**Kick-off: sidewalk delivery robot**

Operators of parcel and campus-mail fleets want a battery-driven wheeled robot that finds its own way along sidewalks and hands over a parcel unattended. They run it from small depots, where one technician with hand tools keeps the fleet going. We plan 150 a year at a middle price: reliability may cost something, show may not.

What it must do:

- Carry 30 kg in a closed, locked bay of at least 25 litres. The recipient identifies himself at the robot, and the bay then opens and shuts by itself. Nowhere at the bay's opening may it squeeze a hand with more than 150 N.
- Drive at 6 km/h, turn on the spot, climb a 40 mm step and a ramp of 1 in 8, fully loaded.
- Stop within 0.7 m from top speed, also when power fails.
- Work a six-hour shift on one charge at a mean of 4 km/h, fully loaded. The depots' chargers are for 48 V packs.
- Stay within 850 mm long, 620 mm wide and 1,350 mm high, for gates and van racks, and weigh no more than 90 kg empty.
- Show drivers a light at 0.9 m or higher, over the bonnets of parked cars. Someone will lean on it: it must take 100 N sideways.
- Work in rain and dust to IP54, from -5 to 35 °C, with the bay opened in the rain.
- Let the technician change a wheel with its drive, or the air filter, without opening the body.

We are a small robot maker with machining, sheet metal, plastics forming and printing in house. Suppliers nearby cast, forge, extrude, weld, mould plastics and rubber, wind springs, coat and make circuit boards. Buy what the trade sells ready made.

The designer's answer:

### What the sidewalk asks of each wheel

At the limits, 90 kg plus 30 kg puts 120 × 9.81 / 4 = 294 N on each wheel on average. The bay's middle lies 112 mm behind the robot's, so at full load each rear wheel carries about 36 N more. I choose 200 mm tyres.

- **Ramp, 1 in 8:** 146 N of slope and about 59 N of rolling drag make 5.1 N m per wheel.
- **40 mm step:** with both axles driving it takes a friction of 0.5, so 0.5 × 294 × 0.1 = 14.7 N m at the front wheels. The rear ones climb laden and with the nose up, and need more of both.
- **Turn on the spot:** at a friction of 0.8 the tyre slips at 0.8 × 294 × 0.1 = 23.5 N m, a rear one at 26 N m.
- **Stop:** 3.5 m/s² takes 10.5 N m per wheel, and 0.57 m from 2 m/s.

### Choices that shape the robot

| Question | Taken | Weighed against it | Why that loses |
|---|---|---|---|
| Steering | two sides at different speeds | steered wheels | to turn on the spot, all four must swing 43° (230 mm by 247), each with a pivot and a drive of its own |
| Wheel travel | upright sliding strut | 100 mm trailing arm | 23.5 N m of drive torque would put 235 N into its spring, nearly the wheel's load |
| Strut guides | ball bushes | plain bushes | they jam at a kerb (below) |
| Drive | geared hub | direct hub motor | scaled from 70 mm to the hub's 130 mm bore, the motor peaks at 7.2 N m per 10 mm of length; 26 N m takes 36 mm, and the hub is 35 mm deep |
| Bay | tub under a lid | rear drawer | its slides would carry 30 kg cantilevered, behind an upright seal |
| Large skins | vacuum formed | injection moulded | 150 sets can't pay for such large moulds |

The track of 494 mm exceeds the wheelbase of 460, which eases turning. Tyres will scrub; that is the price of having no steering gear.

The battery hangs between the wheels, its underside 116 mm above the ground. Under the tub, it would lift the cargo by its 140 mm height. The tub holds about 30 litres.

### A drive that fits in a wheel

The frameless motor gives 0.75 N m continuously. Through a 17:1 planetary reducer at 85 % that is 10.8 N m, and 30 N m at peak. The reducer takes 35 N m. At 2 m/s the wheel turns at 191 rpm.

The wheel runs on two 80 × 100 × 10 bearings round the motor housing, 16 mm between centres. A side force of 235 N at the ground loads each with about 23.5 / 0.016 = 1.5 kN, against a 13 kN rating. A square plate floating in the outer hub passes the torque, so the reducer carries no wheel load. From 20 to -5 °C the aluminium hub shrinks about 0.03 mm more than the bearing, so I specify C4 clearance.

A spring-applied 1 N m brake on the rotor gives 17 N m at the wheel without power.

### Struts that must not jam

The tyre's middle stands 89 mm outside the rods, and the bushes' centres are 45 mm apart. Together the bushes carry 2 × 89 / 45 = 4 times the wheel's load. A kerb's shove at axle height, 168 mm below their middle, adds 7.5 times its own size. With plain bushes at a friction of 0.15, a shove equal to the lift could hold the strut fast. Ball bushes at 0.005 lose a few per cent.

Two 20 mm hardened rods, 88 mm apart, slide 8 mm down and 28 mm up. At full bump they end 2 mm below the deck. The 14 N/mm spring is fitted 10 mm short. At the mass limit, about 264 N of sprung weight sinks a rear strut 9 mm and leaves 19 mm of bump.

### A lid that lifts itself and must spare hands

The hinge axis lies under the lid, so its front edge dives behind the roof cap. An estimated 3 kg lid needs 5.3 N m. The actuator's 300 N on a 27 mm arm gives 8.1 N m, at both ends of travel. Its brake slips at 400 N: at the longest arm, 38 mm, that is 15 N m, or 1.5 kN in each shear plane of the crank's pin, which takes 5.6 kN.

Closing is limited to 80 N at the actuator. With the lid's weight this stays under 8 N m, or 123 N at the front of the tub's opening, 65 mm from the axis. Closer to the hinge that is not enough, so pressure-sensitive edges on the roof cap and inside both flanks reverse the lid. None lies along the tub's front flange yet, which begins 51 mm from the axis and can see 157 N.

The gasket pushes with about 130 N at 215 mm. Less the lid's weight, that leaves 57 N at the latch, 399 mm from the axis; the latch draws 100 N.

### Rain goes through, not in

Long roof seams can't stay tight while the lid opens in rain. The plate beneath them is therefore a rain deck, sealed to panels and tub, with a hose in each corner. A chute catches what falls past the actuator. Lower seams have sponge strips, and the fans draw through a filter mat in the chin's floor.

### Frame, skins and how they are made

A folded tray and a 6 mm deck form a box round the guide blocks. Posts carry the rain deck 295 mm above. A welded frame would need straightening before it could align the struts.

| Pieces | Material | Process and what it asks |
|---|---|---|
| Tray, battery cradle | 5052-H32 | laser and bend; inside radius equals thickness, which 6061-T6 would not stand |
| Deck, top ring, lid liner, filter frame | 5052-H32 | laser cut flat plate |
| Guide blocks | 6061-T6 | sawn extrusion, bored and milled |
| Carriers, feet, hinge blocks | 6061-T6 | milled |
| Hubs, motor housings | 6061-T6 | turned |
| End shields, rotor shafts | C45 | turned |
| Posts, bush sleeves | 6061-T6 | sawn stock |
| Body panels, roof, underbody | ASA, 3 mm | vacuum formed; drafted, openings routed |
| Cargo tub | ABS | vacuum formed |
| Drive covers, wheel faces, side lugs | PA6-GF30; ASA | injection moulded; 600 to 2,700 a year |
| Duct, pedestal, keypad carrier, filter door | PA12 | powder printed; no tools |
| Mast | 7075-T6 | drawn tube, threaded |

100 N on the lamp bends the 12 × 8 mm mast with 39.5 N m at its socket: 290 MPa. 6061 would yield; 7075 stands about 500.

### Bought parts and wiring

I buy motors, reducers, brakes, bearings, dampers, actuator, latch, sensors, computer and a 48 V, 40 Ah pack. The stop button cuts the drives' contactor, the lid's supply and the brakes' supply, so the brakes close. Each motor cable rises in one bow from a sealed plug, with room to bend through the stroke. Two floor sensors look for drops 760 mm ahead of the front axle.

### Building and servicing

Guide blocks and electronics go into the tray; then come deck, posts, rain deck and actuator. Underbody, wheel corners, computer and battery follow, then panels, tub, lid and roof.

A wheel corner comes off downwards after one plug and the damper's pin. At the rear a plain belly would leave 23 mm behind the pin's head, and the pin needs 47 to clear the damper's eye. So the belly's rear corners are cut away below a height of 184 mm, which leaves 49. The filter door has two screws from below, and so has each outlet filter. These lie under the belly's floor, and a frame bonded inside holds their threads, since loose nuts would turn with the screws. With the tub lifted out, the motor drives and power board lie open.

### Check against the brief

| Target | Verdict |
|---|---|
| 30 kg, 25 litres | 30 litres: met. Spread load: met, about 20 MPa in the deck's narrowest bar. On one small foot, 100 to 200 MPa against a yield of 193: not met yet; the bar needs a rib, or the tub a plate that spreads the load. The tub's 3 mm floor over the deck's windows is to be tested |
| Recipient, self-opening bay | A keypad and a code reader take the recipient's code, 8.1 N m lifts the lid's 5.3, and the latch locks it with 500 N: met; the display is only 549 mm above ground, so people must stoop |
| 150 N on a hand | 123 N at the tub's opening, but up to 157 N on its front flange: not met until a pressure-sensitive edge is added there; near the hinge to be tested |
| 6 km/h, ramp, turn | 7.2 km/h; 5.1 of 10.8 N m; 26 of 30 N m: met on paper |
| 40 mm step | front wheels: 14.7 of 30 N m, torque is enough; rear wheels: torque to be worked out with the nose up; grip to be tested |
| Stop in 0.7 m | 0.57 m plus reaction, for which 65 ms remain. Without power, 17 N m per wheel gives 5.7 m/s² and 0.35 m plus the brakes' closing time, at a grip of 0.58. Both to be tested |
| Six hours | The 59 N of drag assumed on the ramp takes 59 × 1.1 / 0.75 = 87 W, and the 24 V loads take 187 W. A 35 Ah pack would last 0.9 × 1,680 Wh / 274 W = 5.5 h; 40 Ah give 0.9 × 1,920 Wh / 274 W = 6.3 h: not shown while the drag is assumed, which is to be tested. The pack's 104 cells of 5 Ah, 21 × 70 mm each, take 2.5 of its case's 6.1 litres. Cold can eat the spare 5 %, so a full shift at -5 °C is still to be run; if it falls short, more cells must fill the case. Whether the depots' 48 V chargers end at the pack's 13 × 4.2 = 54.6 V is to be asked |
| Size | 748 × 550 × 1,190 of 850 × 620 × 1,350 mm: met |
| 90 kg | the pieces add up to about 79 kg before wiring, 9 over my own budget: to be weighed |
| Light, 100 N | lamp from 1,010 mm up: met; mast holds, the plate under its socket to be tested |
| IP54, -5 to 35 °C | to be tested |
| Service from outside | wheels, intake filter and outlet filters: met |
| Middle price | not costed |

Two further points stay open: the wheel carriers hang 44 mm above the ground, where stones can strike them, so they need a guard; and the mast hides 3.3° from the lidar, which the surround cameras must be shown to cover.

design.py (build123d, millimetres) builds the pieces and their assembly, and ends with product, the parts list, where each made piece names the folder of its shop programs. Its other words: bodies: what moves as one, the first standing still; joins: how the copies of a body hold; joints: a tree, each at 0 in the pose drawn; stops: copies that meet at the end of a range; loops: pins that close a linkage; couples: gears, screws, belts and cables; rolls: how it runs on the floor; springs: their two ends; cables: drawn only; order: each copy with the way it comes from, and how far; show: about six seconds of the product at work; along: threaded on before the wire is fixed; bends: pressed aside as the other moves; carries: the load of its use; yearly: how many are made in a year; spec: the ratings, loads, sizes and flows of such a product; drives: what moves each axis; tools: tool points with their payload. Part 1 of 5:

FILE: design.py
"""Sidewalk delivery robot: four hub drives on sliding struts, a powered cargo lid, a roof lidar and a light mast.

x points to the rear, y to the robot's right, z up. The origin lies on the ground, midway between the wheels.
"""
import functools
import math

from build123d import *


# ---- Skins. A row is a level outline: height, front, rear, half width, rise toward the rear
WALL, DRAFT = 3, 1
FULLNESS, BELLY_FULLNESS = 4.5, 7  # powers of the rounded-square plans
BOND = 0.15  # adhesive between a skin and what is bonded to it
SEAM_X, SEAM_Y, SEAM_GAP = -118, 166, 1.6
BAND_Z0, BAND_Z1, ROOF_Z0, UNDER_Z0, UNDER_Z1 = 350, 678, 680, 229, 348
BAND = [(BAND_Z0, -388, 360, 233), (BAND_Z1, -300, 334, 221)]
ROOF = [(662, -305, 340, 226, 0), (680, -301, 338, 224, 0.004), (696, -296, 336, 222, 0.012), (712, -287, 331, 216, 0.022), (725, -270, 318, 203, 0.028),
        (734, -238, 290, 174, 0.028), (738, -165, 225, 112, 0.028), (740, -70, 150, 44, 0.028)]
UNDER = [(366, -386, 356, 231, 0), (320, -377, 351, 227, 0), (280, -368, 346, 223, 0), (256, -359, 339, 217, 0), (240, -345, 327, 205, 0), (231, -325, 308, 186, 0), (UNDER_Z0, -298, 282, 162, 0)]
BELLY = [(244, -128, 300, 113, 0), (200, -124, 284, 110.5, 0), (160, -115, 266, 108, 0), (125, -98, 246, 105.5, 0), (102, -80, 226, 100, 0), (92, -60, 206, 89, 0), (90, -36, 184, 70, 0)]
BELLY_FLANGE = [(-142, 129, 45), (124, 129, 12), (142, 115, 14), (304, 115, 45)]  # corners of one side; the rear part passes between the hub drives and their plugs
BELLY_GAP, BELLY_SEAL = 4.5, (6, 6)  # between flange and underbody; the sponge strip in it
BELLY_DRAINS = [(x, y) for x in (-20, 170) for y in (-40, 40)]
PIN_ROOM = (196, 79.5, 184)  # front, inner side and top of what is cut off the belly's rear corners: the damper pins need 47 behind their heads
CAP_X1, LID_X0 = -130, -116
LID_RELIEF = (10, 1.5)  # off the skirt's front corners, which dip as the lid starts to open
RECESS_HALF, RECESS_Z, RECESS_X = 64, 657, 326  # finger recess under the lid's rear edge
PANEL_X, PANEL_Z = -170, 510  # middle of the display and keys on the left cheek
DISPLAY_V, DISPLAY_W, DISPLAY_H = 39, 68, 46
KEY_V, KEY_D = -42, 7
KEYS = [(13 * i, KEY_V + 15 * (j - 1.5)) for j in (3, 2, 1, 0) for i in (-1, 0, 1)]
READER_AT, READER_D = (-46, -37), 12
PANEL_BACK = -10  # back of the keypad carrier, from the cheek's inner face
DISPLAY_SCREWS = [(u, DISPLAY_V + v) for u in (-30, 30) for v in (-30, 30)]
DISPLAY_SEAL, DISPLAY_SEAL_T = [(DISPLAY_W + 1 + 2 * w, DISPLAY_H + 1 + 2 * w, 3 + w) for w in (4, 0)], 2
KEYPAD_SIZE, KEYPAD_PLUG = (64, 84), (0, -37)
KEYPAD_SCREWS = [(u, v) for u in (-27, 27) for v in (-36, 36)]
LIGHT_X, LIGHT_Z, LIGHT_L, LIGHT_H, LIGHT_T, LIGHT_SCREW = 42, 338, 260, 17, 15, 124
LIGHT_FIELD, LIGHT_SUNK = (250, 10, 4), 1.2  # the face is sunk inside a rim
LIGHT_BOARD, LIGHT_POCKET, LIGHT_ROOM, LIGHT_DEEP = (228, 11), (232, 11.6, 3.5), (222, 9, 4), 12  # the board lies on the ledge between pocket and room
POTTING_T, LIGHT_WIRE, LEAD_HOLE, LIGHT_SEAL = 3.4, 3, 8, 6
HATCH_Y, HATCH_Z, HATCH_W, HATCH_H, HATCH_PEG, HATCH_PEG_Z, HATCH_FOOT = -42, 277, 104, 50, 46, 296, 334
PORT_Z, PORT_PITCH, PORT_HOLE = 283, 29, 24  # charge socket, key switch and the lock of the latch's release
CAMERA_AT, CAMERA_SIZE, PANE_SIZE, PANE_T = (-292, 637), (26, 124, 32), (136, 44, 14), 2  # depth camera behind a pane in the front panel
LAMP_X, LAMP_Y, LAMP_Z, LAMP_D, LAMP_HOLE = -356, 112, 382, 36, 40  # headlamps
SONAR_D, SONAR_L = 16, 20
FRONT_SONARS = [((-373, y, 300), (-1, 0, 0)) for y in (-90, 90)]
REAR_SONARS = [((353, 0, 324), (1, 0, 0)), *(((320, side * 180, 315), (1, side, 0)) for side in (-1, 1))]
FLOOR_DIP, FLOOR_TOE, FLOOR_SENSOR_L = 20, 8.5, 26  # each beam meets the ground in the middle of a tyre's track, 760 ahead of the front axle; stopping from 2 m/s takes 570
FLOOR_SENSORS = [((-337, side * 150, 240), Vector(-1, 0, 0).rotate(Axis.Y, -FLOOR_DIP).rotate(Axis.Z, -side * FLOOR_TOE)) for side in (-1, 1)]
VENT_W, INLET_L, OUTLET_L = 6, 38, 40  # air comes in through a door in the chin's floor and leaves through the belly's
INLET_X, INLET, DOOR_Z, DOOR_LAP, DOOR_SCREW, DOOR_INSERT = -320, (46, 128, 8), 226, 6, 74, 234.5
DOOR_SCREWS = [(INLET_X, side * DOOR_SCREW) for side in (-1, 1)]
MAT_Z, MAT_T, MAT_ROOM, MAT_INSET = 239.5, 10, 9.7, 2.5  # the door holds the filter mat against a shelf in the duct
INLETS, OUTLET_FILTERS = [(INLET_X, 10 * k - 55) for k in range(12)], [(40, 0), (110, 0)]
OUTLETS = [(x, y + 10 * k) for x, y in OUTLET_FILTERS for k in range(-2, 3)]
DUCT, DUCT_WALL, FILTER_T = (-360, -293, 73), 2.5, 5  # front, rear and half width of the duct from the inlets to the fans
DUCT_RAMP = (12, 19)  # run and rise of the sloping wall that lies on the chin, between the duct's shelf and its front
SEAL_LAP, SEAL_T, LAP_SQUEEZE, STEM_SQUEEZE = 6, 1.5, 0.6, 0.4  # sponge strips behind the seams
SEAL_SQUEEZE = 1  # of the sponge round deck, top ring and headlamps
LUG_REACH, LUG_GAP, LUG_H, LUG_W, LUG_PLAY, SIDE_LEAN, FRONT_LEAN = 13, 0.25, 15, 26, 3, 3.4, 15  # panel lugs, slotted along the panel
PEG_D, PEG_L, PEG_FLOAT = 4, 20, 1.5  # the lower lugs slide on pegs and stay clear of the deck, so that a panel may grow

# ---- Chassis
BOARD_T = 1.6
TRAY_T, TRAY_Z, TRAY_HALF, TRAY_X0, TRAY_X1, TRAY_SIDE, TRAY_END, TRAY_FLANGE = 3, 262, 214, -290, 312, 180, 128, 25
FLOOR_Z = TRAY_Z + TRAY_T
PLATE_T, DECK_Z, RING_Z = 6, 352, 653
DECK_TOP, RING_TOP = DECK_Z + PLATE_T, RING_Z + PLATE_T
POST = 20
POSTS = [(x, y) for x in (-95, 165) for y in (-198, 198)] + [(290, -58), (290, 58)]  # the last two hold the ring down beside the latch
DECK_SCREWS = [(x, y) for x in (-72, 20, 112) for y in (-197, 197)] + [(x, y) for x in (TRAY_X0 + 17, TRAY_X1 - 17) for y in (-108, 108)]
DECK_WINDOWS = [(-8, 0, 160, 110), (-8, -125, 160, 120), (-8, 125, 160, 120), (142, -58, 100, 96), (142, 58, 100, 96)]  # under the tub: drives, boards and fuses come out here
STANDOFF_HOLE = {3: 4.2, 4: 7.1}
CLINCH_HOLE = {4: 5.4, 5: 6.4}
BELLY_SCREWS = [(x, y) for x in (-85, 0, 110) for y in (-121, 121)]
CHIN_SCREWS = [(x, y) for x in (-250, -170) for y in (-100, 100)]
UNDER_SCREWS = [(100, -155), (100, 155), (245, -121), (245, 121)]
SPACERS, SPACER_H = BELLY_SCREWS + CHIN_SCREWS + UNDER_SCREWS, TRAY_Z - UNDER_Z0 - WALL
BATTERY_X, BATTERY_SIZE, PAD_SIZE, PAD_T, PAD_GAP = 66, (290, 150, 140), (100, 50, 6), 8, 5.5
CRADLE_T, CRADLE_FLANGE = 2, 24
CRADLE_HALF, CRADLE_Z = BATTERY_SIZE[1] / 2 + 0.5 + CRADLE_T, TRAY_Z - PAD_GAP - BATTERY_SIZE[2] - CRADLE_T
CRADLE_L, CRADLE_TAB = 220, (100, 30)
CRADLE_SCREWS = [(BATTERY_X + x, y) for x in (-66, 66) for y in (-91, 91)]
BATTERY_HATCH = (-87, 283, 103)  # front, rear, half width
BATTERY_LEAD, BATTERY_GROMMET, BATTERY_PLUG_Z, BATTERY_PLUG_L = (270, 12), (32, 25), 213, 30
DRIVES, DRIVE_SIZE = [(x, y) for x in (-48, 48) for y in (-124, 124)], (96, 64, 30)
CONVERTER_AT, CONVERTER_SIZE = (-195, 0), (110, 90, 40)
CONTACTOR_AT, FUSE_AT, CHOPPER_AT, RESERVE_AT = (128, 30), (140, -48), (-195, 72), (226, 72)
POWER_AT, POWER_SIZE = (-8, 0), (150, 110)
POWER_PLUGS = {"battery": (62, -28), "contactor": (62, 22), "converter": (-64, 0), "chopper": (-64, 24), "front left": (-42, -46), "front right": (-42, 46), "rear left": (18, -46), "rear right": (18, 46)}
SAFETY_AT, SAFETY_SIZE, BOARD_LIFT = (-176, -160), (132, 80), 10
SAFETY_PLUGS = {**{name: (x, 33) for name, x in (("fans", -50), ("headlamps", -39), ("actuator", -24), ("computer", -5), ("supply", 11), ("contactor", 24), ("drives", 44))},
                **{name: (x, -33) for name, x in (("sonars", -47), ("keypad", -33), ("stop", -19), ("mast", -6), ("latch", 7), ("edges", 21), ("left light", 34), ("right light", 46))}, "reserve": (58, 17)}
COMPUTER_AT, COMPUTER_SIZE, BUFFER_H = (-158, 0), (126, 190, 60), 15
BUFFERS = [(COMPUTER_AT[0] + x, y) for x in (-48, 48) for y in (-104, 104)]
ROUTER_AT, ROUTER_SIZE = (-150, 160), (84, 70, 28)
IMU_AT, SPEAKER_AT = (-282, -156), (-296, 166)
FANS, FAN_PITCH, FAN_HOLE = [(-326, -38), (-326, 38)], 50, 57
TUB_X, TUB_L, TUB_W, TUB_R, TUB_DRAFT, TUB_FILLET, TUB_FLANGE = 112, 300, 360, 58, 2.6, 22, 14  # it lifts straight out behind the upright lid
TUB_SCREWS, TUB_EAR, TUB_PLAY = [(x, y) for x in (40, 140) for y in (-199, 199)], (20, 7), 5  # an ear's width, and its reach past the screw; from the tub's inside to the ring
TUB_Z = RING_TOP + LUG_H  # underside of the tub's flange
# The top ring is a rain deck: sealed to panels and tub, with a collar round each opening and a drain in each corner
COAMING, COLLAR, ACTUATOR_WINDOW = (7, 17), (4, 8), (-112, 0, 64, 52, 8)  # width and height of the strips
DRAINS = [((x, side * y), (low_x, side * low_y)) for (x, y), (low_x, low_y) in (((-250, 140), (-310, 124)), ((303, 142), (303, 142))) for side in (-1, 1)]  # in the ring; in deck and floor
HOSE_ENDS = (40, 2)  # how far the front and the rear hoses hang below the floor
RING_DRAINS, DRAIN_WAYS = (list(places) for places in zip(*DRAINS))
DRAIN_D, NIPPLE_THREAD, NIPPLE_L, BRANCH_D, SPIGOT = 10, 10, 18, 7, (5.4, 3.4, 12)  # hoses 8 x 10 and 5 x 7; a branch's spigot: outside, bore, length

# ---- Wheels and suspension. Along a hub drive, z runs inboard from the wheel's face
AXLE_X, TYRE_D, TYRE_W, FACE_Y, FACE_D = 230, 200, 50, 275, 156
AXLE_Z = TYRE_D / 2
CARRIER_T, CARRIER_Z, CARRIER_BORE, CARRIER_RING, CARRIER_HEAD = 24, 72, 84, 112, 108
CARRIER_Y = FACE_Y - CARRIER_Z - CARRIER_T / 2
# Each wheel slides straight up on two rods, so that neither drive nor brake loads its spring. The rods roll in ball bushes, which carry 4 times
# the wheel's load on the level and 15 times its lift at a step of 50: at a friction of 0.005 that takes 2 and 8 % of it
STRUT_X, STRUT_Y, DROOP, BUMP = 214, 158, 8, 28
ROD_D, ROD_L, ROD_SPAN, ROD_SEAT, ROD_THREAD = 20, 160, 88, 26, 18
RODS = [(-ROD_SPAN / 2, 0), (ROD_SPAN / 2, 0)]
FOOT_Z, FOOT_L, FOOT_W, FOOT_H, FOOT_SCREW, FOOT_DOWEL = 156, 120, 40, 32, 23, (6, 16, 7)  # dowel: diameter, length, depth in the foot
FOOT_BACK, ROD_Z = CARRIER_Y - CARRIER_T / 2 - STRUT_Y, FOOT_Z + FOOT_H - ROD_SEAT
GUIDE_Z, GUIDE_LOBES, GUIDE_BUSH, WIPER = 218, (55, 40), (32, 45), (28, 5)  # underside; round the spring and the rods; outside and length
GUIDE_BUSHES = [GUIDE_Z + WIPER[1] + k * GUIDE_BUSH[1] for k in (0, 1)]
SLEEVE_Z = GUIDE_BUSHES[1] + GUIDE_BUSH[1]  # a sleeve under the deck keeps the bushes down on their shoulder
SLEEVE_L, SLEEVE_WALL = DECK_Z - SLEEVE_Z - 0.2, 2
GUIDE_BODY, GUIDE_SCREW = [(35, 30, 8), (67, 21, 14)], (29, 23)  # corners of the part between floor and deck
DAMPER_Z0, DAMPER_L, DAMPER_EYE, DAMPER_PIN, DAMPER_HOLE = 168, 165, 20, 12, 49
DAMPER_Z1 = DAMPER_Z0 + DAMPER_L
SPRING_D, SPRING_WIRE, SPRING_SEAT, SPRING_L, SPRING_FREE, SPRING_COILS = 38, 4.5, 42, 90, 100, 8
BUMPER_D, BUMPER_L, BUMPER_Z = 20, 24, SPRING_SEAT + 4  # bump rubber on the damper's rod, inside the spring
MOUNT_D, MOUNT_H, MOUNT_PIN, MOUNT_SCREW = 48.6, 30, 8, 17.5
# A motor cable rises in one wide bow from its plug to the robot's middle. With 218 of it free, it bends to no less than 8 diameters over the whole stroke
GROMMET_Y, GROMMET_HOLE, MOTOR_CABLE = {-1: 143, 1: 168}, 20, 8  # front and rear cable; the holes pass the plug
RATIO, MOTOR_D, ROTOR_BORE, STATOR_Z, REDUCER_D, BRAKE_Z = 17, 70, 40, 60, 64, 87
RIM_D, FLANGE_D, HUB_PILOT, HUB_SPLIT = 150, 157, 130, 46
WHEEL_BEARING, ROTOR_BEARING = (80, 100, 10), (8, 19, 6)
WHEEL_BEARINGS, ROTOR_BEARINGS, SEAL_Z = (20, 36), (47, 79), 48
KEY_Z, FLAT_Z, FLAT_T, SHAFT_END = 92.5, (34, 44), 7, 119
BRAKE_L, ENCODER_LIFT, ENCODER_D, ENCODER_PLUG, COVER_END = 29, 8, 52, (-15, 0), 157
ENCODER_Z = BRAKE_Z + BRAKE_L + ENCODER_LIFT
OUTLET_Z, OUTLET_R, OUTLET_WALL, OUTLET_HOLE = 144, 41.5, 4.4, 16.5  # the cover's flat, for a panel socket M16 x 1.5
HUB_PLUG = (26, 20, 17)  # on the encoder's back, where it is mated before the cover goes on
PLATE_Z, DRIVE_PLATE, DRIVE_PLATE_T, DRIVE_PLAY = 6, (58, 58, 9), 4, 0.3  # turns the wheel, and floats in its hub


def bolt_circle(count, diameter, start=0):
    return [(diameter / 2 * math.cos(a), diameter / 2 * math.sin(a)) for a in (math.radians(start + 360 * k / count) for k in range(count))]


HOUSING_SCREWS, COVER_SCREWS = bolt_circle(6, 97, 30), bolt_circle(3, 97, 60)
REDUCER_SCREWS, OUTPUT_SCREWS, HUB_SCREWS = bolt_circle(6, 72), bolt_circle(4, 28, 45), bolt_circle(6, 140)
SHIELD_SCREWS, BRAKE_SCREWS, ENCODER_SCREWS, LEAD_HOLES = bolt_circle(4, 77, 45), bolt_circle(3, 48, 60), bolt_circle(2, 40, 90), [(-31, -5), (-31, 5)]

# Turned pieces, once round the half section: diameter, height, chamfer
HOUSING = [(REDUCER_D + 0.04, 20, 0.5), (79.97, 20, 0.6), (79.97, 62), (108, 62, 0.5), (108, CARRIER_Z, 0.5), (CARRIER_BORE - 0.04, CARRIER_Z), (CARRIER_BORE - 0.04, 80, 0.6),
           (MOTOR_D + 0.06, 80, 0.5), (MOTOR_D + 0.06, STATOR_Z), (67.6, STATOR_Z), (67.6, 53), (19.02, 53, 0.4), (19.02, 47), (16.5, 47), (16.5, 44.5), (REDUCER_D + 0.04, 44.5)]
SHIELD = [(19.02, 78, 0.4), (MOTOR_D, 78, 0.5), (MOTOR_D, 80), (83, 80, 0.4), (83, BRAKE_Z, 0.4), (16.5, BRAKE_Z, 0.3), (16.5, 85.1), (19.02, 85.1)]
ROTOR_SHAFT = [(0, FLAT_Z[0]), (8.006, FLAT_Z[0], 0.5), (8.006, 53), (11, 53), (11, 55), (44, 55, 0.4), (44, 58), (ROTOR_BORE - 0.04, 58), (ROTOR_BORE - 0.04, 72, 0.5),
               (11, 72), (11, 79), (8.006, 79), (8.006, 86), (7.97, 86.5), (7.97, SHAFT_END, 0.4), (0, SHAFT_END)]
HUB_O_RING, HUB_GROOVE = (126, 2), (126.9, 40.5, 43.2)  # ISO 3601: the groove's root, from, to
INNER_HUB = [(99.95, 19, 0.6), (110, 19, 0.5), (110, 38), (HUB_PILOT - 0.05, 38, 0.8), (HUB_PILOT - 0.05, HUB_GROOVE[1]), HUB_GROOVE[:2], HUB_GROOVE[::2], (HUB_PILOT - 0.05, HUB_GROOVE[2]),
             (HUB_PILOT - 0.05, HUB_SPLIT), (FLANGE_D, HUB_SPLIT, 0.5), (FLANGE_D, 52, 0.8), (110, 52), (110, 57, 0.5),
             (99.95, 57, 0.6), (99.95, 36), (95, 36), (95, 30), (99.95, 30)]  # bearing seats 100 P7, for bearings with C4 clearance; the inner rings slide on and are bonded
HUB_FLOOR = 11
OUTER_HUB = [(0, 3), (82, 3), (84, 4), (151, 4, 0.8), (151, 6), (149.4, 6), (149.4, 7.6), (FLANGE_D, 7.6, 0.4), (FLANGE_D, 10), (RIM_D - 0.1, 10), (RIM_D - 0.1, HUB_SPLIT, 0.8),
             (HUB_PILOT, HUB_SPLIT, 1), (HUB_PILOT, HUB_FLOOR), (0, HUB_FLOOR)]
SEAL_RING = [(80.02, 46, 0.3), (83.4, 46), (85, 48.3), (85, 62, 0.3), (80.02, 62, 0.5)]  # hardened and ground track with a 20 degree lead-in, DIN 3760
BEARING_SPACER = [(80.2, 30, 0.3), (86, 30, 0.3), (86, 36, 0.3), (80.2, 36, 0.3)]
WHEEL_FACE = [(0, 0), (30, 0), (31.5, 0.6), (33, 0), (90, 0), (95, 1.3), (142, 0.6), (150, 0.6), (FACE_D - 0.4, 2.6), (FACE_D, 7.5), (151.2, 7.5), (150, 6.7), (150.2, 6.1), (151.3, 6.1),
              (151.2, 4), (149, 3), (95, 3.5), (88, 2.6), (0, 2.6)]
GUIDE_ROD = [(0, 0), (ROD_D - 0.04, 0, 0.5), (ROD_D - 0.04, ROD_L, 1.5), (0, ROD_L)]
DAMPER_MOUNT = [(0, -MOUNT_H), (MOUNT_D, -MOUNT_H, 1), (MOUNT_D, 0, 1), (0, 0)]

# ---- Lid
# The axis lies under the lid itself, so that its front edge dives behind the roof cap: its top stays 28 from the pedestal, and draws away from the mast
HINGE_X, HINGE_Z, HINGE_D, HINGE_HALF, HUB_R = -103, 722, 10, 71, 9
DELIVERY, OPENING = 80, 90  # it opens fully for service only
LEVER_T, GUIDE_Y, BLOCK_Y, BLOCK_T, BLOCK_FOOT = 10, 64, 51.8, 12, (-31, 9)
BLOCK_SCREWS, GUIDE_SCREWS = (-24, 2), (78, 112)
CRANK_L, CRANK_ANGLE, ACTUATOR_ANGLE, ACTUATOR_L, ACTUATOR_EYE = 38, -80, 55, 240, 20
CRANK_X, CRANK_Z = HINGE_X + CRANK_L * math.cos(math.radians(CRANK_ANGLE)), HINGE_Z + CRANK_L * math.sin(math.radians(CRANK_ANGLE))
ACTUATOR_X, ACTUATOR_Z = CRANK_X - ACTUATOR_L * math.cos(math.radians(ACTUATOR_ANGLE)), CRANK_Z - ACTUATOR_L * math.sin(math.radians(ACTUATOR_ANGLE))
STROKE = math.hypot(HINGE_X + CRANK_L * math.cos(math.radians(CRANK_ANGLE + OPENING)) - ACTUATOR_X, HINGE_Z + CRANK_L * math.sin(math.radians(CRANK_ANGLE + OPENING)) - ACTUATOR_Z) - ACTUATOR_L
END_SWITCH = ACTUATOR_L + math.ceil(STROKE)  # between the actuator's pins: its outer switch stops the lid short of the mast's lamp
ANCHOR_HALF = 36
FRONT_POSTS = [(ACTUATOR_X, side * (ANCHOR_HALF + POST / 2)) for side in (-1, 1)]
CLIP_Y, CLIP_GROOVE = ACTUATOR_EYE / 2 + 0.2, 1.05  # DIN 6799 8
ACTUATOR_PIN = [(0, -ANCHOR_HALF), (9.96, -ANCHOR_HALF, 0.4), (9.96, -CLIP_Y - CLIP_GROOVE), (8, -CLIP_Y - CLIP_GROOVE), (8, -CLIP_Y), (9.96, -CLIP_Y), (9.96, CLIP_Y), (8, CLIP_Y), (8, CLIP_Y + CLIP_GROOVE), (9.96, CLIP_Y + CLIP_GROOVE),
                (9.96, ANCHOR_HALF, 0.4), (0, ANCHOR_HALF)]
CHUTE = [(-73, RING_Z), (-210, 457), (-254, 457), (-254, 475), (-222, 475), (-222, 550), (-150, RING_Z)]  # side of the chute under the actuator; the first four corners are its floor
CHUTE_HALF, CHUTE_WALL, CHUTE_SCREWS = 33, 2.5, [(-90, -39), (-90, 39)]
LINER_Z, LINER_T, LINER_X0, LINER_HALF, GASKET = 682.5, 3, -72, 203, 8
LINER_TOP = LINER_Z + LINER_T
RIB_X, RIB_W, RIB_HALF, RIB_SCREWS = (-62, 235), 16, 184, (-150, -30, 30, 150)
LATCH_X, LATCH_W, LATCH_SCREWS, CLAW_AT, CLAW_TURN = 296, 18, (-14, 38), (14, 620), 60
STRIKER_SLOT, LATCH_Z = (LATCH_X + 3.5, 0, 31, 9, 4), RING_Z - 68
STRIKER_T, STRIKER_Z, STRIKER_FOOT, STRIKER_WINDOW, STRIKER_SCREWS = 3, 624, (40, 5.5, 24), (10, 630, 649), [(-12, 12), (12, 12)]

# ---- Roof
LIDAR_X, LIDAR_Z, LIDAR_D, LIDAR_H = -198, 762, 74, 57
LIDAR_SCREWS = bolt_circle(4, 50)
PEDESTAL = [(716, -264, -147, 68), (755, -256, -151, 60), (LIDAR_Z, -242, -156, 45)]
PEDESTAL_SCREWS = [(LIDAR_X - 8, -50), (LIDAR_X - 8, 50), (LIDAR_X - 50, 0)]
EYE_Z, EYE_D = 745, 16  # surround cameras in the pedestal
COLUMN = (-256, -172, 58)  # front, rear and half width of the column under the pedestal
COLUMN_SCREWS = [(x, y) for x in (-246, -182) for y in (-66, 66)]
ROOF_WAY, LIDAR_WAY = 44, 62  # cable way through the ring; the roof's also uncovers the lidar's screws
CAP_EDGE, EDGE_LIP, EDGE_DEEP = (CAP_X1 - 5, CAP_X1 + 6), 10, 10  # safety edge on the roof cap: its body from and to; its lip reaches into the seam
RIM_EDGE, RIM_EDGE_Z, RIM_EDGE_W = (-114, 195), (662, 689), 9  # safety edges inside the flanks' rims
EDGE_WAYS = {"left": (-110, -178), "right": (-110, 178), "cap": (-142, -150)}  # their leads pass the ring here
STOP_AT, STOP_Z, STOP_WELL, WELL_FLOOR, STOP_WAY = (-228, -100), 719, 33, 4, 20
MAST_AT, MAST_D, MAST_TOP, LAMP_L, LAMP_TUBE = (-142, 202), 12, 1190, 176, 22
SOCKET_W, SOCKET_Y, SOCKET_H, SOCKET_FLOOR, MAST_GUIDE, MAST_GRIP = 22, (-37, 8), 44, 4, 26, 13
SOCKET_SCREWS = [(x, y) for x in (-5.5, 5.5) for y in (-30, -12)]
MAST_PLUG_AT, MAST_PLUG = (POSTS[1][0], POSTS[1][1] - POST / 2, 570), (7, 44, 7)  # on a post, in reach once the tub is out: diameter, length, lift
MAST_Z0, LAMP_Z0 = RING_TOP + SOCKET_H - MAST_GUIDE - MAST_GRIP, MAST_TOP - 4 - LAMP_L
MAST_L, LAMP_SPIGOT = LAMP_Z0 - 7 - MAST_Z0, 16
LAMP_BASE = [(12, -20), (15, -20), (LAMP_TUBE, -5), (LAMP_TUBE, 0), (17.9, 0), (17.9, LAMP_SPIGOT, 0.5), (11, LAMP_SPIGOT), (11, -5), (12, -5)]
LAMP_CAP = [(0, -6), (17.9, -6, 0.5), (17.9, 0), (LAMP_TUBE, 0), (LAMP_TUBE, 4, 1.5), (0, 4)]

AL, SHEET, STAINLESS = "aluminium 6061-T6", "aluminium 5052-H32", "stainless steel 304"
CUT, KEEP = Mode.SUBTRACT, Mode.INTERSECT
X, Y, Z = Vector(1, 0, 0), Vector(0, 1, 0), Vector(0, 0, 1)
TAP_DRILL = {3: 2.5, 4: 3.3, 5: 4.2, 6: 5, 8: 6.8, 10: 8.5, 16: 14.5}
CLEAR = {3: 3.4, 4: 4.5, 5: 5.5, 6: 6.6, 8: 9}
PITCH, TAP_RUN_OUT = {3: 0.5, 4: 0.7, 5: 0.8, 6: 1, 8: 1.25, 10: 1.5}, 2.5


def corners(x, y):
    return [(i * x, j * y) for i in (-1, 1) for j in (-1, 1)]


def shifted(points, to):
    return [(to[0] + x, to[1] + y) for x, y in points]


def ears(at, size):
    """The two screws of a bought box, in the ears at its ends."""
    return shifted([(-size[0] / 2 - 6, 0), (size[0] / 2 + 6, 0)], at)


def board_screws(size):
    return corners(size[0] / 2 - 5, size[1] / 2 - 5)


STRUTS, GROMMETS = corners(STRUT_X, STRUT_Y), [(0, side * GROMMET_Y[end]) for end, side in corners(1, 1)]
CONTACTOR_SIZE, FUSE_SIZE, IMU_SIZE, SPEAKER_SIZE = (44, 44, 46), (56, 24, 20), (36, 36, 20), (50, 50, 34)
CHOPPER_SIZE, RESERVE_SIZE = (110, 40, 40), (76, 60, 38)
TRAY_UNITS = {"Converter": (CONVERTER_AT, CONVERTER_SIZE), "Contactor": (CONTACTOR_AT, CONTACTOR_SIZE), "Fuse holder": (FUSE_AT, FUSE_SIZE),
              "Brake chopper": (CHOPPER_AT, CHOPPER_SIZE), "Reserve battery": (RESERVE_AT, RESERVE_SIZE)}
DRIVE_SCREWS = [(x, y + u) for x, y in DRIVES for u, _ in ears((0, 0), DRIVE_SIZE)]
TRAY_UNIT_SCREWS = DRIVE_SCREWS + [p for at, size in TRAY_UNITS.values() for p in ears(at, size)]
DECK_UNIT_SCREWS = [p for at, size in [(ROUTER_AT, ROUTER_SIZE), (IMU_AT, IMU_SIZE), (SPEAKER_AT, SPEAKER_SIZE)] for p in ears(at, size)]
FAN_SCREWS, FILTER_SCREWS = ([(x + k * FAN_PITCH / 2, y + k * FAN_PITCH / 2) for x, y in places for k in (-1, 1)] for places in (FANS, OUTLET_FILTERS))
LAMP_SCREWS = [(LAMP_X + 26, side * LAMP_Y + y) for side in (-1, 1) for y in (-9, 9)]
CAMERA_SCREWS = [(CAMERA_AT[0] + 5, y) for y in (-22, 22)]
MOUNT_SCREWS = [(x, y + k * MOUNT_SCREW) for x, y in STRUTS for k in (-1, 1)]
STRUT_SCREWS = [p for at in STRUTS for p in shifted(corners(*GUIDE_SCREW), at)]  # from below, and from the deck
HINGE_SCREWS = [(HINGE_X + x, y) for x in BLOCK_SCREWS for y in (-BLOCK_Y, BLOCK_Y)]


# ================================================================ Features

def block(x0, x1, y0, y1, z0, z1, mode=Mode.ADD, on=Plane.XY):
    with Locations(on * Pos(x0, y0, z0)):
        Box(x1 - x0, y1 - y0, z1 - z0, align=Align.MIN, mode=mode)


def rod(d, z0, z1, at=((0, 0),), mode=Mode.ADD, on=Plane.XY):
    with Locations(*(on * Pos(x, y, (z0 + z1) / 2) for x, y in at)):
        Cylinder(d / 2, abs(z1 - z0), mode=mode)


def holes(d, z0, z1, at=((0, 0),), on=Plane.XY):
    rod(d, z0, z1, at, CUT, on)


def tapped(size, z0, z1, at=((0, 0),), on=Plane.XY):
    """Blind threads from z0 to z1, with the drilled hole running on below them."""
    holes(size, z0, z1, at, on)
    holes(TAP_DRILL[size], z1, z1 + math.copysign(TAP_RUN_OUT, z1 - z0), at, on)


def countersinks(size, z, way, at):
    """Seats for ISO 10642 heads, which go in along way (1 or -1)."""
    head = 2.24 * size
    with Locations(*(Pos(x, y, z) * Rot(90 - 90 * way, 0, 0) for x, y in at)):
        Cone(head / 2, size / 2, (head - size) / 2, align=(Align.CENTER, Align.CENTER, Align.MIN), mode=CUT)


def polygon(points, on=Plane.XY):
    """A sketch through the points; a third number rounds that corner."""
    flat = [p[:2] for p in points]
    if sum(a[0] * b[1] - b[0] * a[1] for a, b in zip(flat, flat[1:] + flat[:1])) < 0:
        flat.reverse()
    with BuildSketch(on) as sketch:
        Polygon(*flat, align=None)
        for x, y, radius in (p for p in points if len(p) == 3):
            fillet(sketch.vertices().sort_by_distance((x, y, 0))[0], radius)
    return sketch.sketch


def window(x, y, length, width, radius, on=Plane.XY):
    with BuildSketch(on) as sketch:
        with Locations((x, y)):
            RectangleRounded(length, width, radius)
    return sketch.sketch


def chamfered(section):
    """A half section as plain (radius, height) corners."""
    plain, out = [Vector(p[0] / 2, p[1]) for p in section], []
    for k, p in enumerate(section):
        near = (plain[k - 1], plain[(k + 1) % len(plain)])
        out += [plain[k] + (n - plain[k]).normalized() * p[2] for n in near] if len(p) == 3 else [plain[k]]
    return [(v.X, v.Y) for v in out]


def turned(section, mode=Mode.ADD):
    revolve(polygon(chamfered(section), Plane.XZ), Axis.Z, mode=mode)


def sleeve(inner, outer, z0, z1, edge=0.3):
    turned([(inner, z0, edge), (outer, z0, edge), (outer, z1, edge), (inner, z1, edge)])


def folded(line, t, on):
    """Section of a sheet folded square along a line, which is its right-hand face; inside radius t."""
    line = [Vector(p) for p in line]
    left = [Z.cross((b - a).normalized()) * t for a, b in zip(line, line[1:])]
    face, back = [tuple(line[0])[:2]], [tuple(line[0] + left[0])[:2]]
    for p, a, b in zip(line[1:], left, left[1:]):
        turns_left = a.cross(b).Z > 0
        face.append((p.X, p.Y, 2 * t if turns_left else t))
        back.append((*tuple(p + a + b)[:2], t if turns_left else 2 * t))
    return polygon([*face, tuple(line[-1])[:2], tuple(line[-1] + left[-1])[:2], *back[::-1]], on)


# ================================================================ Skins

def plan_point(row, angle, full=FULLNESS):
    """A point of a row's outline; angle 0 is the middle of the rear, 90 that of the right side."""
    z, front, rear, half, *rise = row
    c, s = math.cos(math.radians(angle)), math.sin(math.radians(angle))
    r = (abs(c) ** full + abs(s) ** full) ** (-1 / full)
    x = (front + rear) / 2 + (rear - front) / 2 * r * c
    return Vector(x, half * r * s, z + sum(rise) * x)


def outline(points):
    """A smooth closed curve through points that begin in the middle of the rear: one spline a side."""
    count = len(points) // 2
    sides = [points[:count + 1], points[count:] + points[:1]]
    return Wire([Edge.make_spline(s, [Y * (s[1].Y - s[0].Y), Y * (s[-1].Y - s[-2].Y)], parameters=list(range(count + 1)), scale=False) for s in sides])


def evenly(rows, count):
    """Rows at even steps, on curves through the given ones that never overshoot them."""
    steps = [math.hypot(b[0] - a[0], b[3] - a[3]) for a, b in zip(rows, rows[1:])]
    rates = [[(v - u) / h for u, v in zip(a, b)] for a, b, h in zip(rows, rows[1:], steps)]
    slopes = [rates[0], *([2 * p * q / (p + q) if p * q > 0 else 0 for p, q in zip(a, b)] for a, b in zip(rates, rates[1:])), rates[-1]]
    out = []
    for i in range(count):
        s, k = i * sum(steps) / (count - 1), 0
        while k < len(steps) - 1 and s > steps[k]:
            s, k = s - steps[k], k + 1
        t, h = s / steps[k], steps[k]
        out.append([(1 + 2 * t) * (1 - t) ** 2 * a + t * (1 - t) ** 2 * h * p + t * t * (3 - 2 * t) * b + t * t * (t - 1) * h * q for a, b, p, q in zip(rows[k], rows[k + 1], slopes[k], slopes[k + 1])])
    return out


def skin(rows, wall, closed=True, full=FULLNESS):
    """The smooth body through the rows, or the room that lies one wall inside it."""
    grid = [[plan_point(row, 9 * k, full) for k in range(40)] for row in rows]
    way, curves = math.copysign(1, rows[-1][0] - rows[0][0]), []
    for i, points in enumerate(grid):
        before, after = grid[max(i - 1, 0)], grid[min(i + 1, len(grid) - 1)]
        normals = [(points[(k + 1) % 40] - points[k - 1]).cross(after[k] - before[k]).normalized() * way for k in range(40)]
        if i == len(grid) - 1 and closed:
            normals = [Z * way] * 40
        elif i in (0, len(grid) - 1):
            normals = [Vector(n.X, n.Y) / (n.X ** 2 + n.Y ** 2) for n in normals]
        curves.append(outline([p - n * wall for p, n in zip(points, normals)]))
    return Solid.make_loft(curves)


def band_row(z):
    (z0, *low), (z1, *high) = BAND
    return (z, *(a + (b - a) * (z - z0) / (z1 - z0) for a, b in zip(low, high)))


@functools.cache
def band(wall):
    return skin([band_row(BAND_Z0 - 40), band_row(BAND_Z1 + 40)], wall, closed=False)


@functools.cache
def roof(wall):
    return skin(evenly(ROOF, 24), wall)


@functools.cache
def under(wall):
    return skin(evenly(UNDER, 22), wall)


@functools.cache
def belly(wall):
    """The pan without its lower rear corners, where the damper pins come out."""
    (x, y, top), low = PIN_ROOM, BELLY[-1][0] - 10
    with BuildPart() as pan:
        add(skin(evenly(BELLY, 20), wall, full=BELLY_FULLNESS))
        for side in (-1, 1):
            extrude(window(x - wall + 60, side * (y - wall + 40), 120, 80, 8 + wall, Plane.XY.offset(low)), top + wall - low, taper=DRAFT, mode=CUT)
    return pan.part


def band_frame(z, x=None, y=None, side=1):
    """The band's inner face at height z: on a side at x, or at an end at y. Gives the point and the outward normal."""
    row = band_row(z)
    u = (2 * x - row[1] - row[2]) / (row[2] - row[1]) if y is None else y / row[3]
    v = side * (1 - abs(u) ** FULLNESS) ** (1 / FULLNESS)
    angle = math.degrees(math.atan2(v, u) if y is None else math.atan2(u, v))
    point = plan_point(row, angle)
    normal = (plan_point(row, angle + 1) - plan_point(row, angle - 1)).cross(plan_point(band_row(z + 1), angle) - point).normalized()
    level = Vector(normal.X, normal.Y)
    return point - level * (WALL / level.length ** 2), normal


def lug_place(z, **where):
    """A lug that stands on a plate at height z: the origin is its screw, x points at the panel."""
    point, normal = band_frame(z + LUG_H / 2, **where)
    out = Vector(normal.X, normal.Y).normalized()
    return Plane(point - out * (LUG_REACH + LUG_GAP) - Z * LUG_H / 2, x_dir=out, z_dir=Z)


PEG_Z = DECK_TOP + PEG_FLOAT
LUGS = {
    **{f"{hand} flank": [lug_place(z, x=x, side=side) for z in (PEG_Z, RING_TOP) for x in (-55, 215)] for hand, side in (("Left", -1), ("Right", 1))},
    **{f"{hand} cheek": [lug_place(z, x=x, side=side) for z, x in ((PEG_Z, -150), (PEG_Z, -255), (RING_TOP, -172))] for hand, side in (("Left", -1), ("Right", 1))},
    **{f"{end} panel": [lug_place(z, y=side * y, side=way) for z, y in ((PEG_Z, low), (RING_TOP, 94)) for side in (-1, 1)] for end, way, low in (("Front", -1, 66), ("Rear", 1, 88))}}
DECK_LUGS, RING_LUGS = ([(p.origin.X, p.origin.Y) for lugs in LUGS.values() for p in lugs if abs(p.origin.Z - z) < 1] for z in (PEG_Z, RING_TOP))
PANEL_POINT, PANEL_NORMAL = band_frame(PANEL_Z, x=PANEL_X, side=-1)
PANEL = Plane(PANEL_POINT, x_dir=Z.cross(PANEL_NORMAL), z_dir=PANEL_NORMAL)


def on_cheek(u, v):
    """Where a place of the display panel lies in the cheek's wall, as x and z."""
    point = PANEL.from_local_coords((u, v, WALL / 2))
    return point.X, point.Z


def plate_outline(row, inset, front=None, rear=None):
    """A plate inside a row's outline, in arcs; it may be cut square at the front, and notched at the finger recess."""
    rim = [plan_point((0, row[1] + inset, row[2] - inset, row[3] - inset), 7.5 * k) for k in range(49)]
    with BuildSketch() as sketch:
        with BuildLine():
            for k in range(0, 48, 2):
                ThreePointArc(*rim[k:k + 3])
        make_face()
        if front:
            split(bisect_by=Plane.YZ.offset(front))
        if rear:
            with Locations((rear + 20, 0)):
                RectangleRounded(40, 2 * RECESS_HALF + 36, 5, mode=CUT)
    return sketch.sketch


def shell(body, x0, x1, y0, y1, z0, z1):
    """The part of a skin that lies in a box."""
    with BuildPart() as part:
        add(body(0))
        block(x0, x1, y0, y1, z0, z1, KEEP)
        add(body(WALL), mode=CUT)
    return part.part


FAR = 900
AHEAD, BEHIND, OUTSIDE, BETWEEN = SEAM_X - SEAM_GAP / 2, SEAM_X + SEAM_GAP / 2, SEAM_Y + SEAM_GAP / 2, SEAM_Y - SEAM_GAP / 2


@functools.cache
def tail(wall):
    """The band with the finger recess pressed into it."""
    with BuildPart() as part:
        add(band(wall))
        loft([window(0, RECESS_Z + 50, 2 * (RECESS_HALF + grow), 100 + 2 * grow, 8 + grow, Plane.YZ.offset(RECESS_X - wall + depth)) for depth, grow in ((0, 0.4 * wall), (20, 20 + 0.4 * wall))], mode=CUT)
    return part.part


@functools.cache
def make_right_flank():
    return shell(band, BEHIND, FAR, OUTSIDE, FAR, BAND_Z0, BAND_Z1)


def make_left_flank():
    return mirror(make_right_flank(), Plane.XZ)


@functools.cache
def make_right_cheek():
    return shell(band, -FAR, AHEAD, OUTSIDE, FAR, BAND_Z0, BAND_Z1)


def display_window():
    return window(*on_cheek(0, DISPLAY_V), DISPLAY_W + 1.6, DISPLAY_H + 1.6, 4, Plane.XZ)


def make_left_cheek():
    with BuildPart() as cheek:
        add(mirror(make_right_cheek(), Plane.XZ, mode=Mode.PRIVATE))
        extrude(display_window(), FAR, mode=CUT)
        holes(KEY_D + 1.2, 0, FAR, [on_cheek(*key) for key in KEYS], Plane.XZ)
        holes(READER_D + 2, 0, FAR, [on_cheek(*READER_AT)], Plane.XZ)
    return cheek.part


def make_rear_panel():
    return shell(tail, 0, FAR, -BETWEEN, BETWEEN, BAND_Z0, BAND_Z1)


def front_windows():
    return [window(0, CAMERA_AT[1], CAMERA_SIZE[1] - 4, CAMERA_SIZE[2] - 4, 11, Plane.YZ), *(Plane.YZ * Pos(y, LAMP_Z) * Face(Wire.make_circle(LAMP_HOLE / 2)) for y in (-LAMP_Y, LAMP_Y))]


def make_front_panel():
    with BuildPart() as panel:
        add(shell(band, -FAR, 0, -BETWEEN, BETWEEN, BAND_Z0, BAND_Z1))
        for opening in front_windows():
            extrude(opening, -FAR, mode=CUT)
    return panel.part


PANE_POINT, PANE_NORMAL = band_frame(CAMERA_AT[1], y=0, side=-1)
PANE = Plane(PANE_POINT + PANE_NORMAL * (WALL + 0.05), x_dir=Y, z_dir=PANE_NORMAL)


def make_camera_pane():
    """Bonded all round over the camera's window."""
    with BuildPart() as pane:
        extrude(window(0, 0, *PANE_SIZE), PANE_T)
    return pane.part


def seam_seal(body, across, at, side, z0, z1):
    """A T strip of sponge rubber: its stem fills the seam that lies across x or y, and its back laps both panels from inside."""
    def strip(wall, half):
        with BuildPart() as part:
            add(body(wall))
            block(*((at - half, at + half, *side) if across == X else (*side, at - half, at + half)), z0, z1, KEEP)
        return part.part

    with BuildPart() as seal:
        add([strip(0.8, SEAM_GAP / 2 + STEM_SQUEEZE), strip(WALL - LAP_SQUEEZE, SEAL_LAP)])
        add(body(WALL + SEAL_T), mode=CUT)
    return seal.part


WAIST_Z = UNDER_Z1 - 2


def make_side_seal(side):
    return seam_seal(band, X, SEAM_X, sorted((0, side * FAR)), DECK_TOP, RING_Z)


def make_corner_seal(end, side):
    return seam_seal(band, Y, side * SEAM_Y, sorted((0, end * FAR)), DECK_TOP, RING_Z)


def make_chin_seal():
    return seam_seal(under, X, SEAM_X, (-FAR, FAR), 0, WAIST_Z)


def make_waist_seal():
    """An L strip round the deck's edge: the panels squeeze it from outside."""
    with BuildPart() as seal:
        add(band(WALL - SEAL_SQUEEZE))
        block(-FAR, FAR, -FAR, FAR, WAIST_Z, DECK_TOP, KEEP)
        extrude(Pos(0, 0, DECK_Z) * plate_outline(band_row(DECK_TOP), WALL + 3), 2 * PLATE_T, mode=CUT)
        extrude(plate_outline(band_row(DECK_TOP), WALL + 7), FAR, mode=CUT)
    return seal.part


def ring_outline():
    return plate_outline(band_row(RING_TOP), WALL + 2, rear=RECESS_X - WALL - 3)


def make_rim_seal():
    """A strip round the top ring's edge, which the panels squeeze."""
    with BuildPart() as seal:
        add(tail(WALL - SEAL_SQUEEZE))
        block(-FAR, FAR, -FAR, FAR, RING_Z, RING_TOP, KEEP)
        extrude(ring_outline(), FAR, mode=CUT)
    return seal.part


@functools.cache
def make_right_rim_edge():
    """Stands 11 above the flank's rim and free of the shut lid, so that only a finger under the lid's skirt presses it."""
    lug_x = LUGS["Right flank"][2].origin.X
    with BuildPart() as edge:
        add(band(WALL))
        block(*RIM_EDGE, 0, FAR, *RIM_EDGE_Z, KEEP)
        add(band(WALL + RIM_EDGE_W), mode=CUT)
        block(lug_x - LUG_W / 2 - 1, lug_x + LUG_W / 2 + 1, 0, FAR, 0, TUB_Z + 4.5, CUT)
    return edge.part


def make_left_rim_edge():
    return mirror(make_right_rim_edge(), Plane.XZ)


def make_cap_edge():
    """Feels a finger between the roof cap and the lid's front edge. Nothing else touches it: the lid's edge dives past its lip."""
    with BuildPart() as free:
        add(roof(WALL))
        block(*CAP_EDGE, -FAR, FAR, 0, FAR, CUT)
    with BuildPart() as edge:
        add(roof(0))
        block(CAP_EDGE[0], CAP_X1 + EDGE_LIP, -FAR, FAR, ROOF_Z0, FAR, KEEP)
        add([roof(EDGE_DEEP), free.part, shell(roof, -FAR, CAP_X1, -FAR, FAR, 0, FAR)], mode=CUT)
        block(-FAR, CAP_X1 - 0.2, 0, MAST_AT[1] + SOCKET_Y[1] + 1, 0, RING_TOP + SOCKET_H + 1, CUT)  # its foot is nicked at the mast's socket
    return edge.part


def make_lid_skin():
    with BuildPart() as lid:
        add(shell(roof, LID_X0, FAR, -FAR, FAR, ROOF_Z0, FAR))
        block(-FAR, LID_X0 + LID_RELIEF[0], -FAR, FAR, 0, ROOF_Z0 + LID_RELIEF[1], CUT)
    return lid.part


CAP_HOLES = [((LIDAR_X, 0), LIDAR_WAY), (STOP_AT, STOP_WELL), (MAST_AT, MAST_D + 1), *((at, 10) for at in PEDESTAL_SCREWS)]


def make_roof_cap():
    with BuildPart() as cap:
        add(shell(roof, -FAR, CAP_X1, -FAR, FAR, ROOF_Z0, FAR))
        for at, d in CAP_HOLES:
            holes(d, 0, FAR, [at])
    return cap.part


def guide_lobes(grow=0):
    """Outline of a guide block's lower part, which passes the tray's floor and the skin."""
    with BuildSketch() as lobes:
        Circle(GUIDE_LOBES[0] / 2 + grow)
        with Locations(*RODS):
            Circle(GUIDE_LOBES[1] / 2 + grow)
        if grow < 8:
            fillet(lobes.vertices().filter_by(lambda v: abs(v.Y) > 1), 8 - grow)
    return lobes.sketch


def wheel_openings(end):
    """Where the guide blocks pass the floor at the front (-1) or the rear (1). The gap round a block is filled with silicone, which isn't drawn"""
    return [Pos(end * STRUT_X, side * STRUT_Y) * guide_lobes(1) for side in (-1, 1)]


def vent(at, length):
    return window(*at, length, VENT_W, VENT_W / 2 - 0.2)


def inlet(grow=0, z=0):
    length, width, radius = INLET
    return window(INLET_X, 0, length + 2 * grow, width + 2 * grow, radius + grow, Plane.XY.offset(z))


def make_chin():
    with BuildPart() as chin:
        add(shell(under, -FAR, AHEAD, -FAR, FAR, 0, UNDER_Z1))
        for opening in [*wheel_openings(-1), inlet()]:
            extrude(opening, 300, mode=CUT)
        holes(5, 0, 250, CHIN_SCREWS + DOOR_SCREWS)
        holes(DRAIN_D, 0, 250, DRAIN_WAYS[:2])
        for at, way in FRONT_SONARS + FLOOR_SENSORS:
            holes(SONAR_D, -30, 20, on=Plane(at, z_dir=way))
    return chin.part

def make_air_duct():
    """Bonded over the chin's inlet, so that the fans draw through the filter mat alone."""
    (front, rear, half), shelf = DUCT, MAT_Z + MAT_ROOM
    top = shelf + DUCT_WALL
    with BuildPart() as duct:
        for wall, mode in ((0, Mode.ADD), (DUCT_WALL, CUT)):
            extrude(window((front + rear) / 2, 0, rear - front - 2 * wall, 2 * (half - wall), 6 - wall), DECK_Z - 0.3, mode=mode)
        extrude(polygon([(front, shelf), (rear, shelf), (rear, top), (front + DUCT_RAMP[0], top), (front, top + DUCT_RAMP[1])], Plane.XZ), half, both=True)
        extrude(window((front + rear) / 2, 0, rear - front, 2 * half, 6), DECK_Z, mode=KEEP)
        extrude(inlet(DUCT_WALL), shelf)
        rod(13, 0, shelf, DOOR_SCREWS)
        extrude(inlet(), shelf, mode=CUT)
        extrude(inlet(-MAT_INSET - 3), FAR, mode=CUT)
        for y in (-20, 20):  # bars behind the mat
            block(INLET_X - INLET[0] / 2, INLET_X + INLET[0] / 2, y - 1.5, y + 1.5, shelf, shelf + DUCT_WALL)
        add(under(WALL + BOND), mode=KEEP)
        holes(5, 0, DOOR_INSERT + 11, DOOR_SCREWS)
    return duct.part


def make_filter_door():
    """Two screws from below, and it comes off with the filter mat lying in it."""
    with BuildPart() as door:
        extrude(window(INLET_X, 0, INLET[0] + 2 * DOOR_LAP, 2 * (DOOR_SCREW + DOOR_LAP), 6, Plane.XY.offset(DOOR_Z)), 30)
        add(under(-BOND), mode=CUT)
        extrude(inlet(-0.5, DOOR_Z), MAT_Z + MAT_ROOM - 0.5 - DOOR_Z)
        extrude(inlet(-MAT_INSET, DOOR_Z + DUCT_WALL), 30, mode=CUT)
        for (x, y), (_, beside) in zip(INLETS[::2], INLETS[1::2]):  # ribs under the mat
            block(x - INLET[0] / 2 + 2, x + INLET[0] / 2 - 2, (y + beside) / 2 - 1, (y + beside) / 2 + 1, DOOR_Z, MAT_Z)
        for at in INLETS:
            extrude(vent(at, INLET_L), DOOR_Z + DUCT_WALL, mode=CUT)
        holes(CLEAR[4], 0, FAR, DOOR_SCREWS)
    return door.part


def make_filter_mat():
    with BuildPart() as mat:
        extrude(inlet(0.3 - MAT_INSET), MAT_T)
    return mat.part


def battery_hatch():
    front, rear, half = BATTERY_HATCH
    return polygon([(front, -half, 20), (rear, -half, 65), (rear, half, 65), (front, half, 20)])


PORTS = [(HATCH_Y + k * PORT_PITCH, PORT_Z) for k in (-1, 0, 1)]
HATCH_PEGS = [(HATCH_Y + k * HATCH_PEG, HATCH_PEG_Z) for k in (-1, 1)]
LIGHT_SILL = LIGHT_Z - LIGHT_H / 2 - 1


def make_underbody():
    with BuildPart() as body:
        add(shell(under, BEHIND, FAR, -FAR, FAR, 0, UNDER_Z1))
        for opening in [*wheel_openings(1), battery_hatch()]:
            extrude(opening, 300, mode=CUT)
        for d, at in ((5, BELLY_SCREWS + UNDER_SCREWS), (GROMMET_HOLE, GROMMETS), (DRAIN_D, DRAIN_WAYS[2:])):
            holes(d, 0, 255, at)
        block(LIGHT_X - LIGHT_L / 2 - 1, LIGHT_X + LIGHT_L / 2 + 1, -FAR, FAR, LIGHT_SILL, FAR, CUT)  # for the side lights, which stand on the tray's walls
        holes(PORT_HOLE, 300, FAR, PORTS, Plane.YZ)  # behind the charge hatch
        holes(10, 300, FAR, HATCH_PEGS, Plane.YZ)
        for at, way in REAR_SONARS:
            holes(SONAR_D, -20, 20, on=Plane(at, z_dir=way))
    return body.part


BELLY_TOP = UNDER_Z0 - BELLY_GAP


def belly_flange():
    return polygon(BELLY_FLANGE + [(x, -y, r) for x, y, r in BELLY_FLANGE[::-1]], Plane.XY.offset(BELLY_TOP))


def make_belly():
    with BuildPart() as pan:
        add(belly(0))
        block(-FAR, FAR, -FAR, FAR, 0, BELLY_TOP - 1, KEEP)
        extrude(belly_flange(), -WALL)
        add(belly(WALL), mode=CUT)
        holes(5, BELLY_TOP - WALL, BELLY_TOP, BELLY_SCREWS)
        holes(5, 0, BELLY_TOP, BELLY_DRAINS + FILTER_SCREWS)
        for at in OUTLETS:
            extrude(vent(at, OUTLET_L), BELLY_TOP, mode=CUT)
    return pan.part


FILTER_FRAME_T = 4


def make_filter_frame():
    """Bonded inside the belly; its threads take the outlet filters' screws from below."""
    first, last = OUTLET_FILTERS[0][0], OUTLET_FILTERS[-1][0]
    with BuildPart() as frame:
        extrude(window((first + last) / 2, 0, last - first + 60, 60, 4), FILTER_FRAME_T)
        for x, y in OUTLET_FILTERS:
            extrude(window(x, y, OUTLET_L + 2, 48, 6), FILTER_FRAME_T, mode=CUT)
        holes(4, 0, FILTER_FRAME_T, FILTER_SCREWS)
    return frame.part


def make_belly_seal():
    """Runs round the belly's mouth, and is squeezed from 6 to 4.5."""
    (width, height), (high, low) = BELLY_SEAL, BELLY[:2]
    _, front, rear, half, _ = (a + (b - a) * (BELLY_TOP - high[0]) / (low[0] - high[0]) for a, b in zip(high, low))
    with BuildPart() as seal:
        for grow, mode in ((width / 2, Mode.ADD), (-width / 2, CUT)):
            rim = outline([plan_point((BELLY_TOP, front - grow, rear + grow, half + grow), 9 * k, BELLY_FULLNESS) for k in range(40)])
            extrude(Face(rim), height, dir=Z, mode=mode)
    return seal.part


def tub(wall):
    """The tub's outside, or the room one wall inside it."""
    top, floor = TUB_Z + WALL, DECK_TOP + 0.2 + wall
    with BuildPart() as part:
        for z in (floor, top):
            grow = WALL - wall - (top - z) * math.tan(math.radians(TUB_DRAFT))
            with BuildSketch(Plane.XY.offset(z)):
                with Locations((TUB_X, 0)):
                    RectangleRounded(TUB_L + 2 * grow, TUB_W + 2 * grow, TUB_R + grow)
        loft()
        fillet(part.edges().group_by(Axis.Z)[0], TUB_FILLET - wall)
    return part.part


def round_tub(grow):
    """The tub's mouth, grown by so much, as the sizes of a window."""
    return TUB_X, 0, TUB_L + 2 * grow, TUB_W + 2 * grow, TUB_R + grow


def tub_flange():
    (width, reach), edge = TUB_EAR, TUB_W / 2 + TUB_FLANGE
    with BuildSketch() as flange:
        add(window(*round_tub(TUB_FLANGE)))
        for x, y in TUB_SCREWS[1::2]:
            add(window(x, 0, width, 2 * (y + reach), 6))
        fillet(flange.vertices().filter_by(lambda v: abs(abs(v.Y) - edge) < 0.01 and any(abs(abs(v.X - x) - width / 2) < 0.01 for x, _ in TUB_SCREWS)), 4.5)
    return flange.sketch


def make_cargo_tub():
    with BuildPart() as part:
        add(tub(0))
        extrude(Pos(0, 0, TUB_Z) * tub_flange(), WALL)
        fillet(part.faces().filter_by(Plane.XY).sort_by(Axis.Z)[1].inner_wires()[0].edges(), 1.6)
        add(tub(WALL), mode=CUT)
        holes(CLEAR[5], TUB_Z, FAR, TUB_SCREWS)
    return part.part


def make_upstand(opening, size):
    """A strip that stands on the top ring round an opening."""
    (x, y, length, width, radius), (thick, height) = opening, size
    with BuildPart() as strip:
        extrude(window(x, y, length + 2 * thick, width + 2 * thick, radius + thick), height)
        extrude(window(*opening), height, mode=CUT)
    return strip.part


def lug(lean):
    """Bonded inside a panel that leans in by so many degrees, in a jig that copies the frame's pegs and holes."""
    foot = LUG_H / 2 * math.tan(math.radians(lean))
    with BuildPart() as part:
        with BuildSketch():
            SlotCenterToCenter(LUG_PLAY, 10.4, rotation=90)
        extrude(amount=LUG_H, taper=DRAFT)
        extrude(window(8, 0, 9, 3.2, 0.5), LUG_H, taper=DRAFT)
        extrude(window(LUG_REACH - foot + 2.2, 0, 10, LUG_W, 1), LUG_H, taper=DRAFT)
        extrude(polygon([(LUG_REACH + foot, 0), (LUG_REACH + 9, 0), (LUG_REACH + 9, LUG_H), (LUG_REACH - foot, LUG_H)], Plane.XZ), LUG_W, both=True, mode=CUT)
        with BuildSketch():
            SlotCenterToCenter(LUG_PLAY, CLEAR[4], rotation=90)
        extrude(amount=LUG_H, taper=-0.6, mode=CUT)
    return part.part


def make_side_lug():
    return lug(SIDE_LEAN)


def make_front_lug():
    return lug(FRONT_LEAN)


def make_charge_hatch():
    """A rain cover only: switch and release behind it take a key. Its two pegs hold on to two plated steel standoffs by magnets."""
    with BuildPart() as hatch:
        extrude(window(HATCH_Y, HATCH_Z, HATCH_W, HATCH_H, 6, Plane.YZ.offset(310)), 60)
        add(under(-3), mode=KEEP)
        add(under(-0.6), mode=CUT)
        rod(9, HATCH_FOOT, 348.5, HATCH_PEGS, on=Plane.YZ)
        holes(6.1, HATCH_FOOT, HATCH_FOOT + 2.5, HATCH_PEGS, Plane.YZ)
    return hatch.part


def make_keypad_carrier():
    """Bonded inside the left cheek."""
    with BuildPart() as carrier:
        extrude(window(-9, -4, 100, 166, 6, PANEL.offset(PANEL_BACK)), 15)
        add(band(WALL + BOND), mode=KEEP)
        extrude(window(0, DISPLAY_V, DISPLAY_W + 1, DISPLAY_H + 1, 3, PANEL), 20, both=True, mode=CUT)
        extrude(window(0, DISPLAY_V, DISPLAY_W + 9.6, DISPLAY_H + 9.6, 7, PANEL.offset(PANEL_BACK)), 0.7 * DISPLAY_SEAL_T, mode=CUT)
        extrude(window(0, KEY_V, 40, 59, 3, PANEL), 20, both=True, mode=CUT)
        extrude(window(0, KEY_V, 47.6, 66.6, 3, PANEL.offset(PANEL_BACK)), 3, mode=CUT)
        holes(READER_D + 0.2, -20, 20, [READER_AT], PANEL)
        holes(2.3, -20, 20, DISPLAY_SCREWS + shifted(KEYPAD_SCREWS, (0, KEY_V)), PANEL)
    return carrier.part


def make_display_gasket():
    with BuildPart() as gasket:
        extrude(window(0, 0, *DISPLAY_SEAL[0]), DISPLAY_SEAL_T)
        extrude(window(0, 0, *DISPLAY_SEAL[1]), DISPLAY_SEAL_T, mode=CUT)
    return gasket.part


def make_keymat():
    """Its rim is the keypad's seal: the board squeezes it from 3.5 to 3."""
    with BuildPart() as mat:
        extrude(window(0, 0, 47, 66, 3), 3.5)
        extrude(window(0, 0, 41, 60, 2), 2.5, mode=CUT)  # room for the switches
        rod(KEY_D, 3.5, WALL + 1.5 - PANEL_BACK, shifted(KEYS, (0, -KEY_V)))
        fillet(mat.edges().group_by(Axis.Z)[-1], 1)
    return mat.part
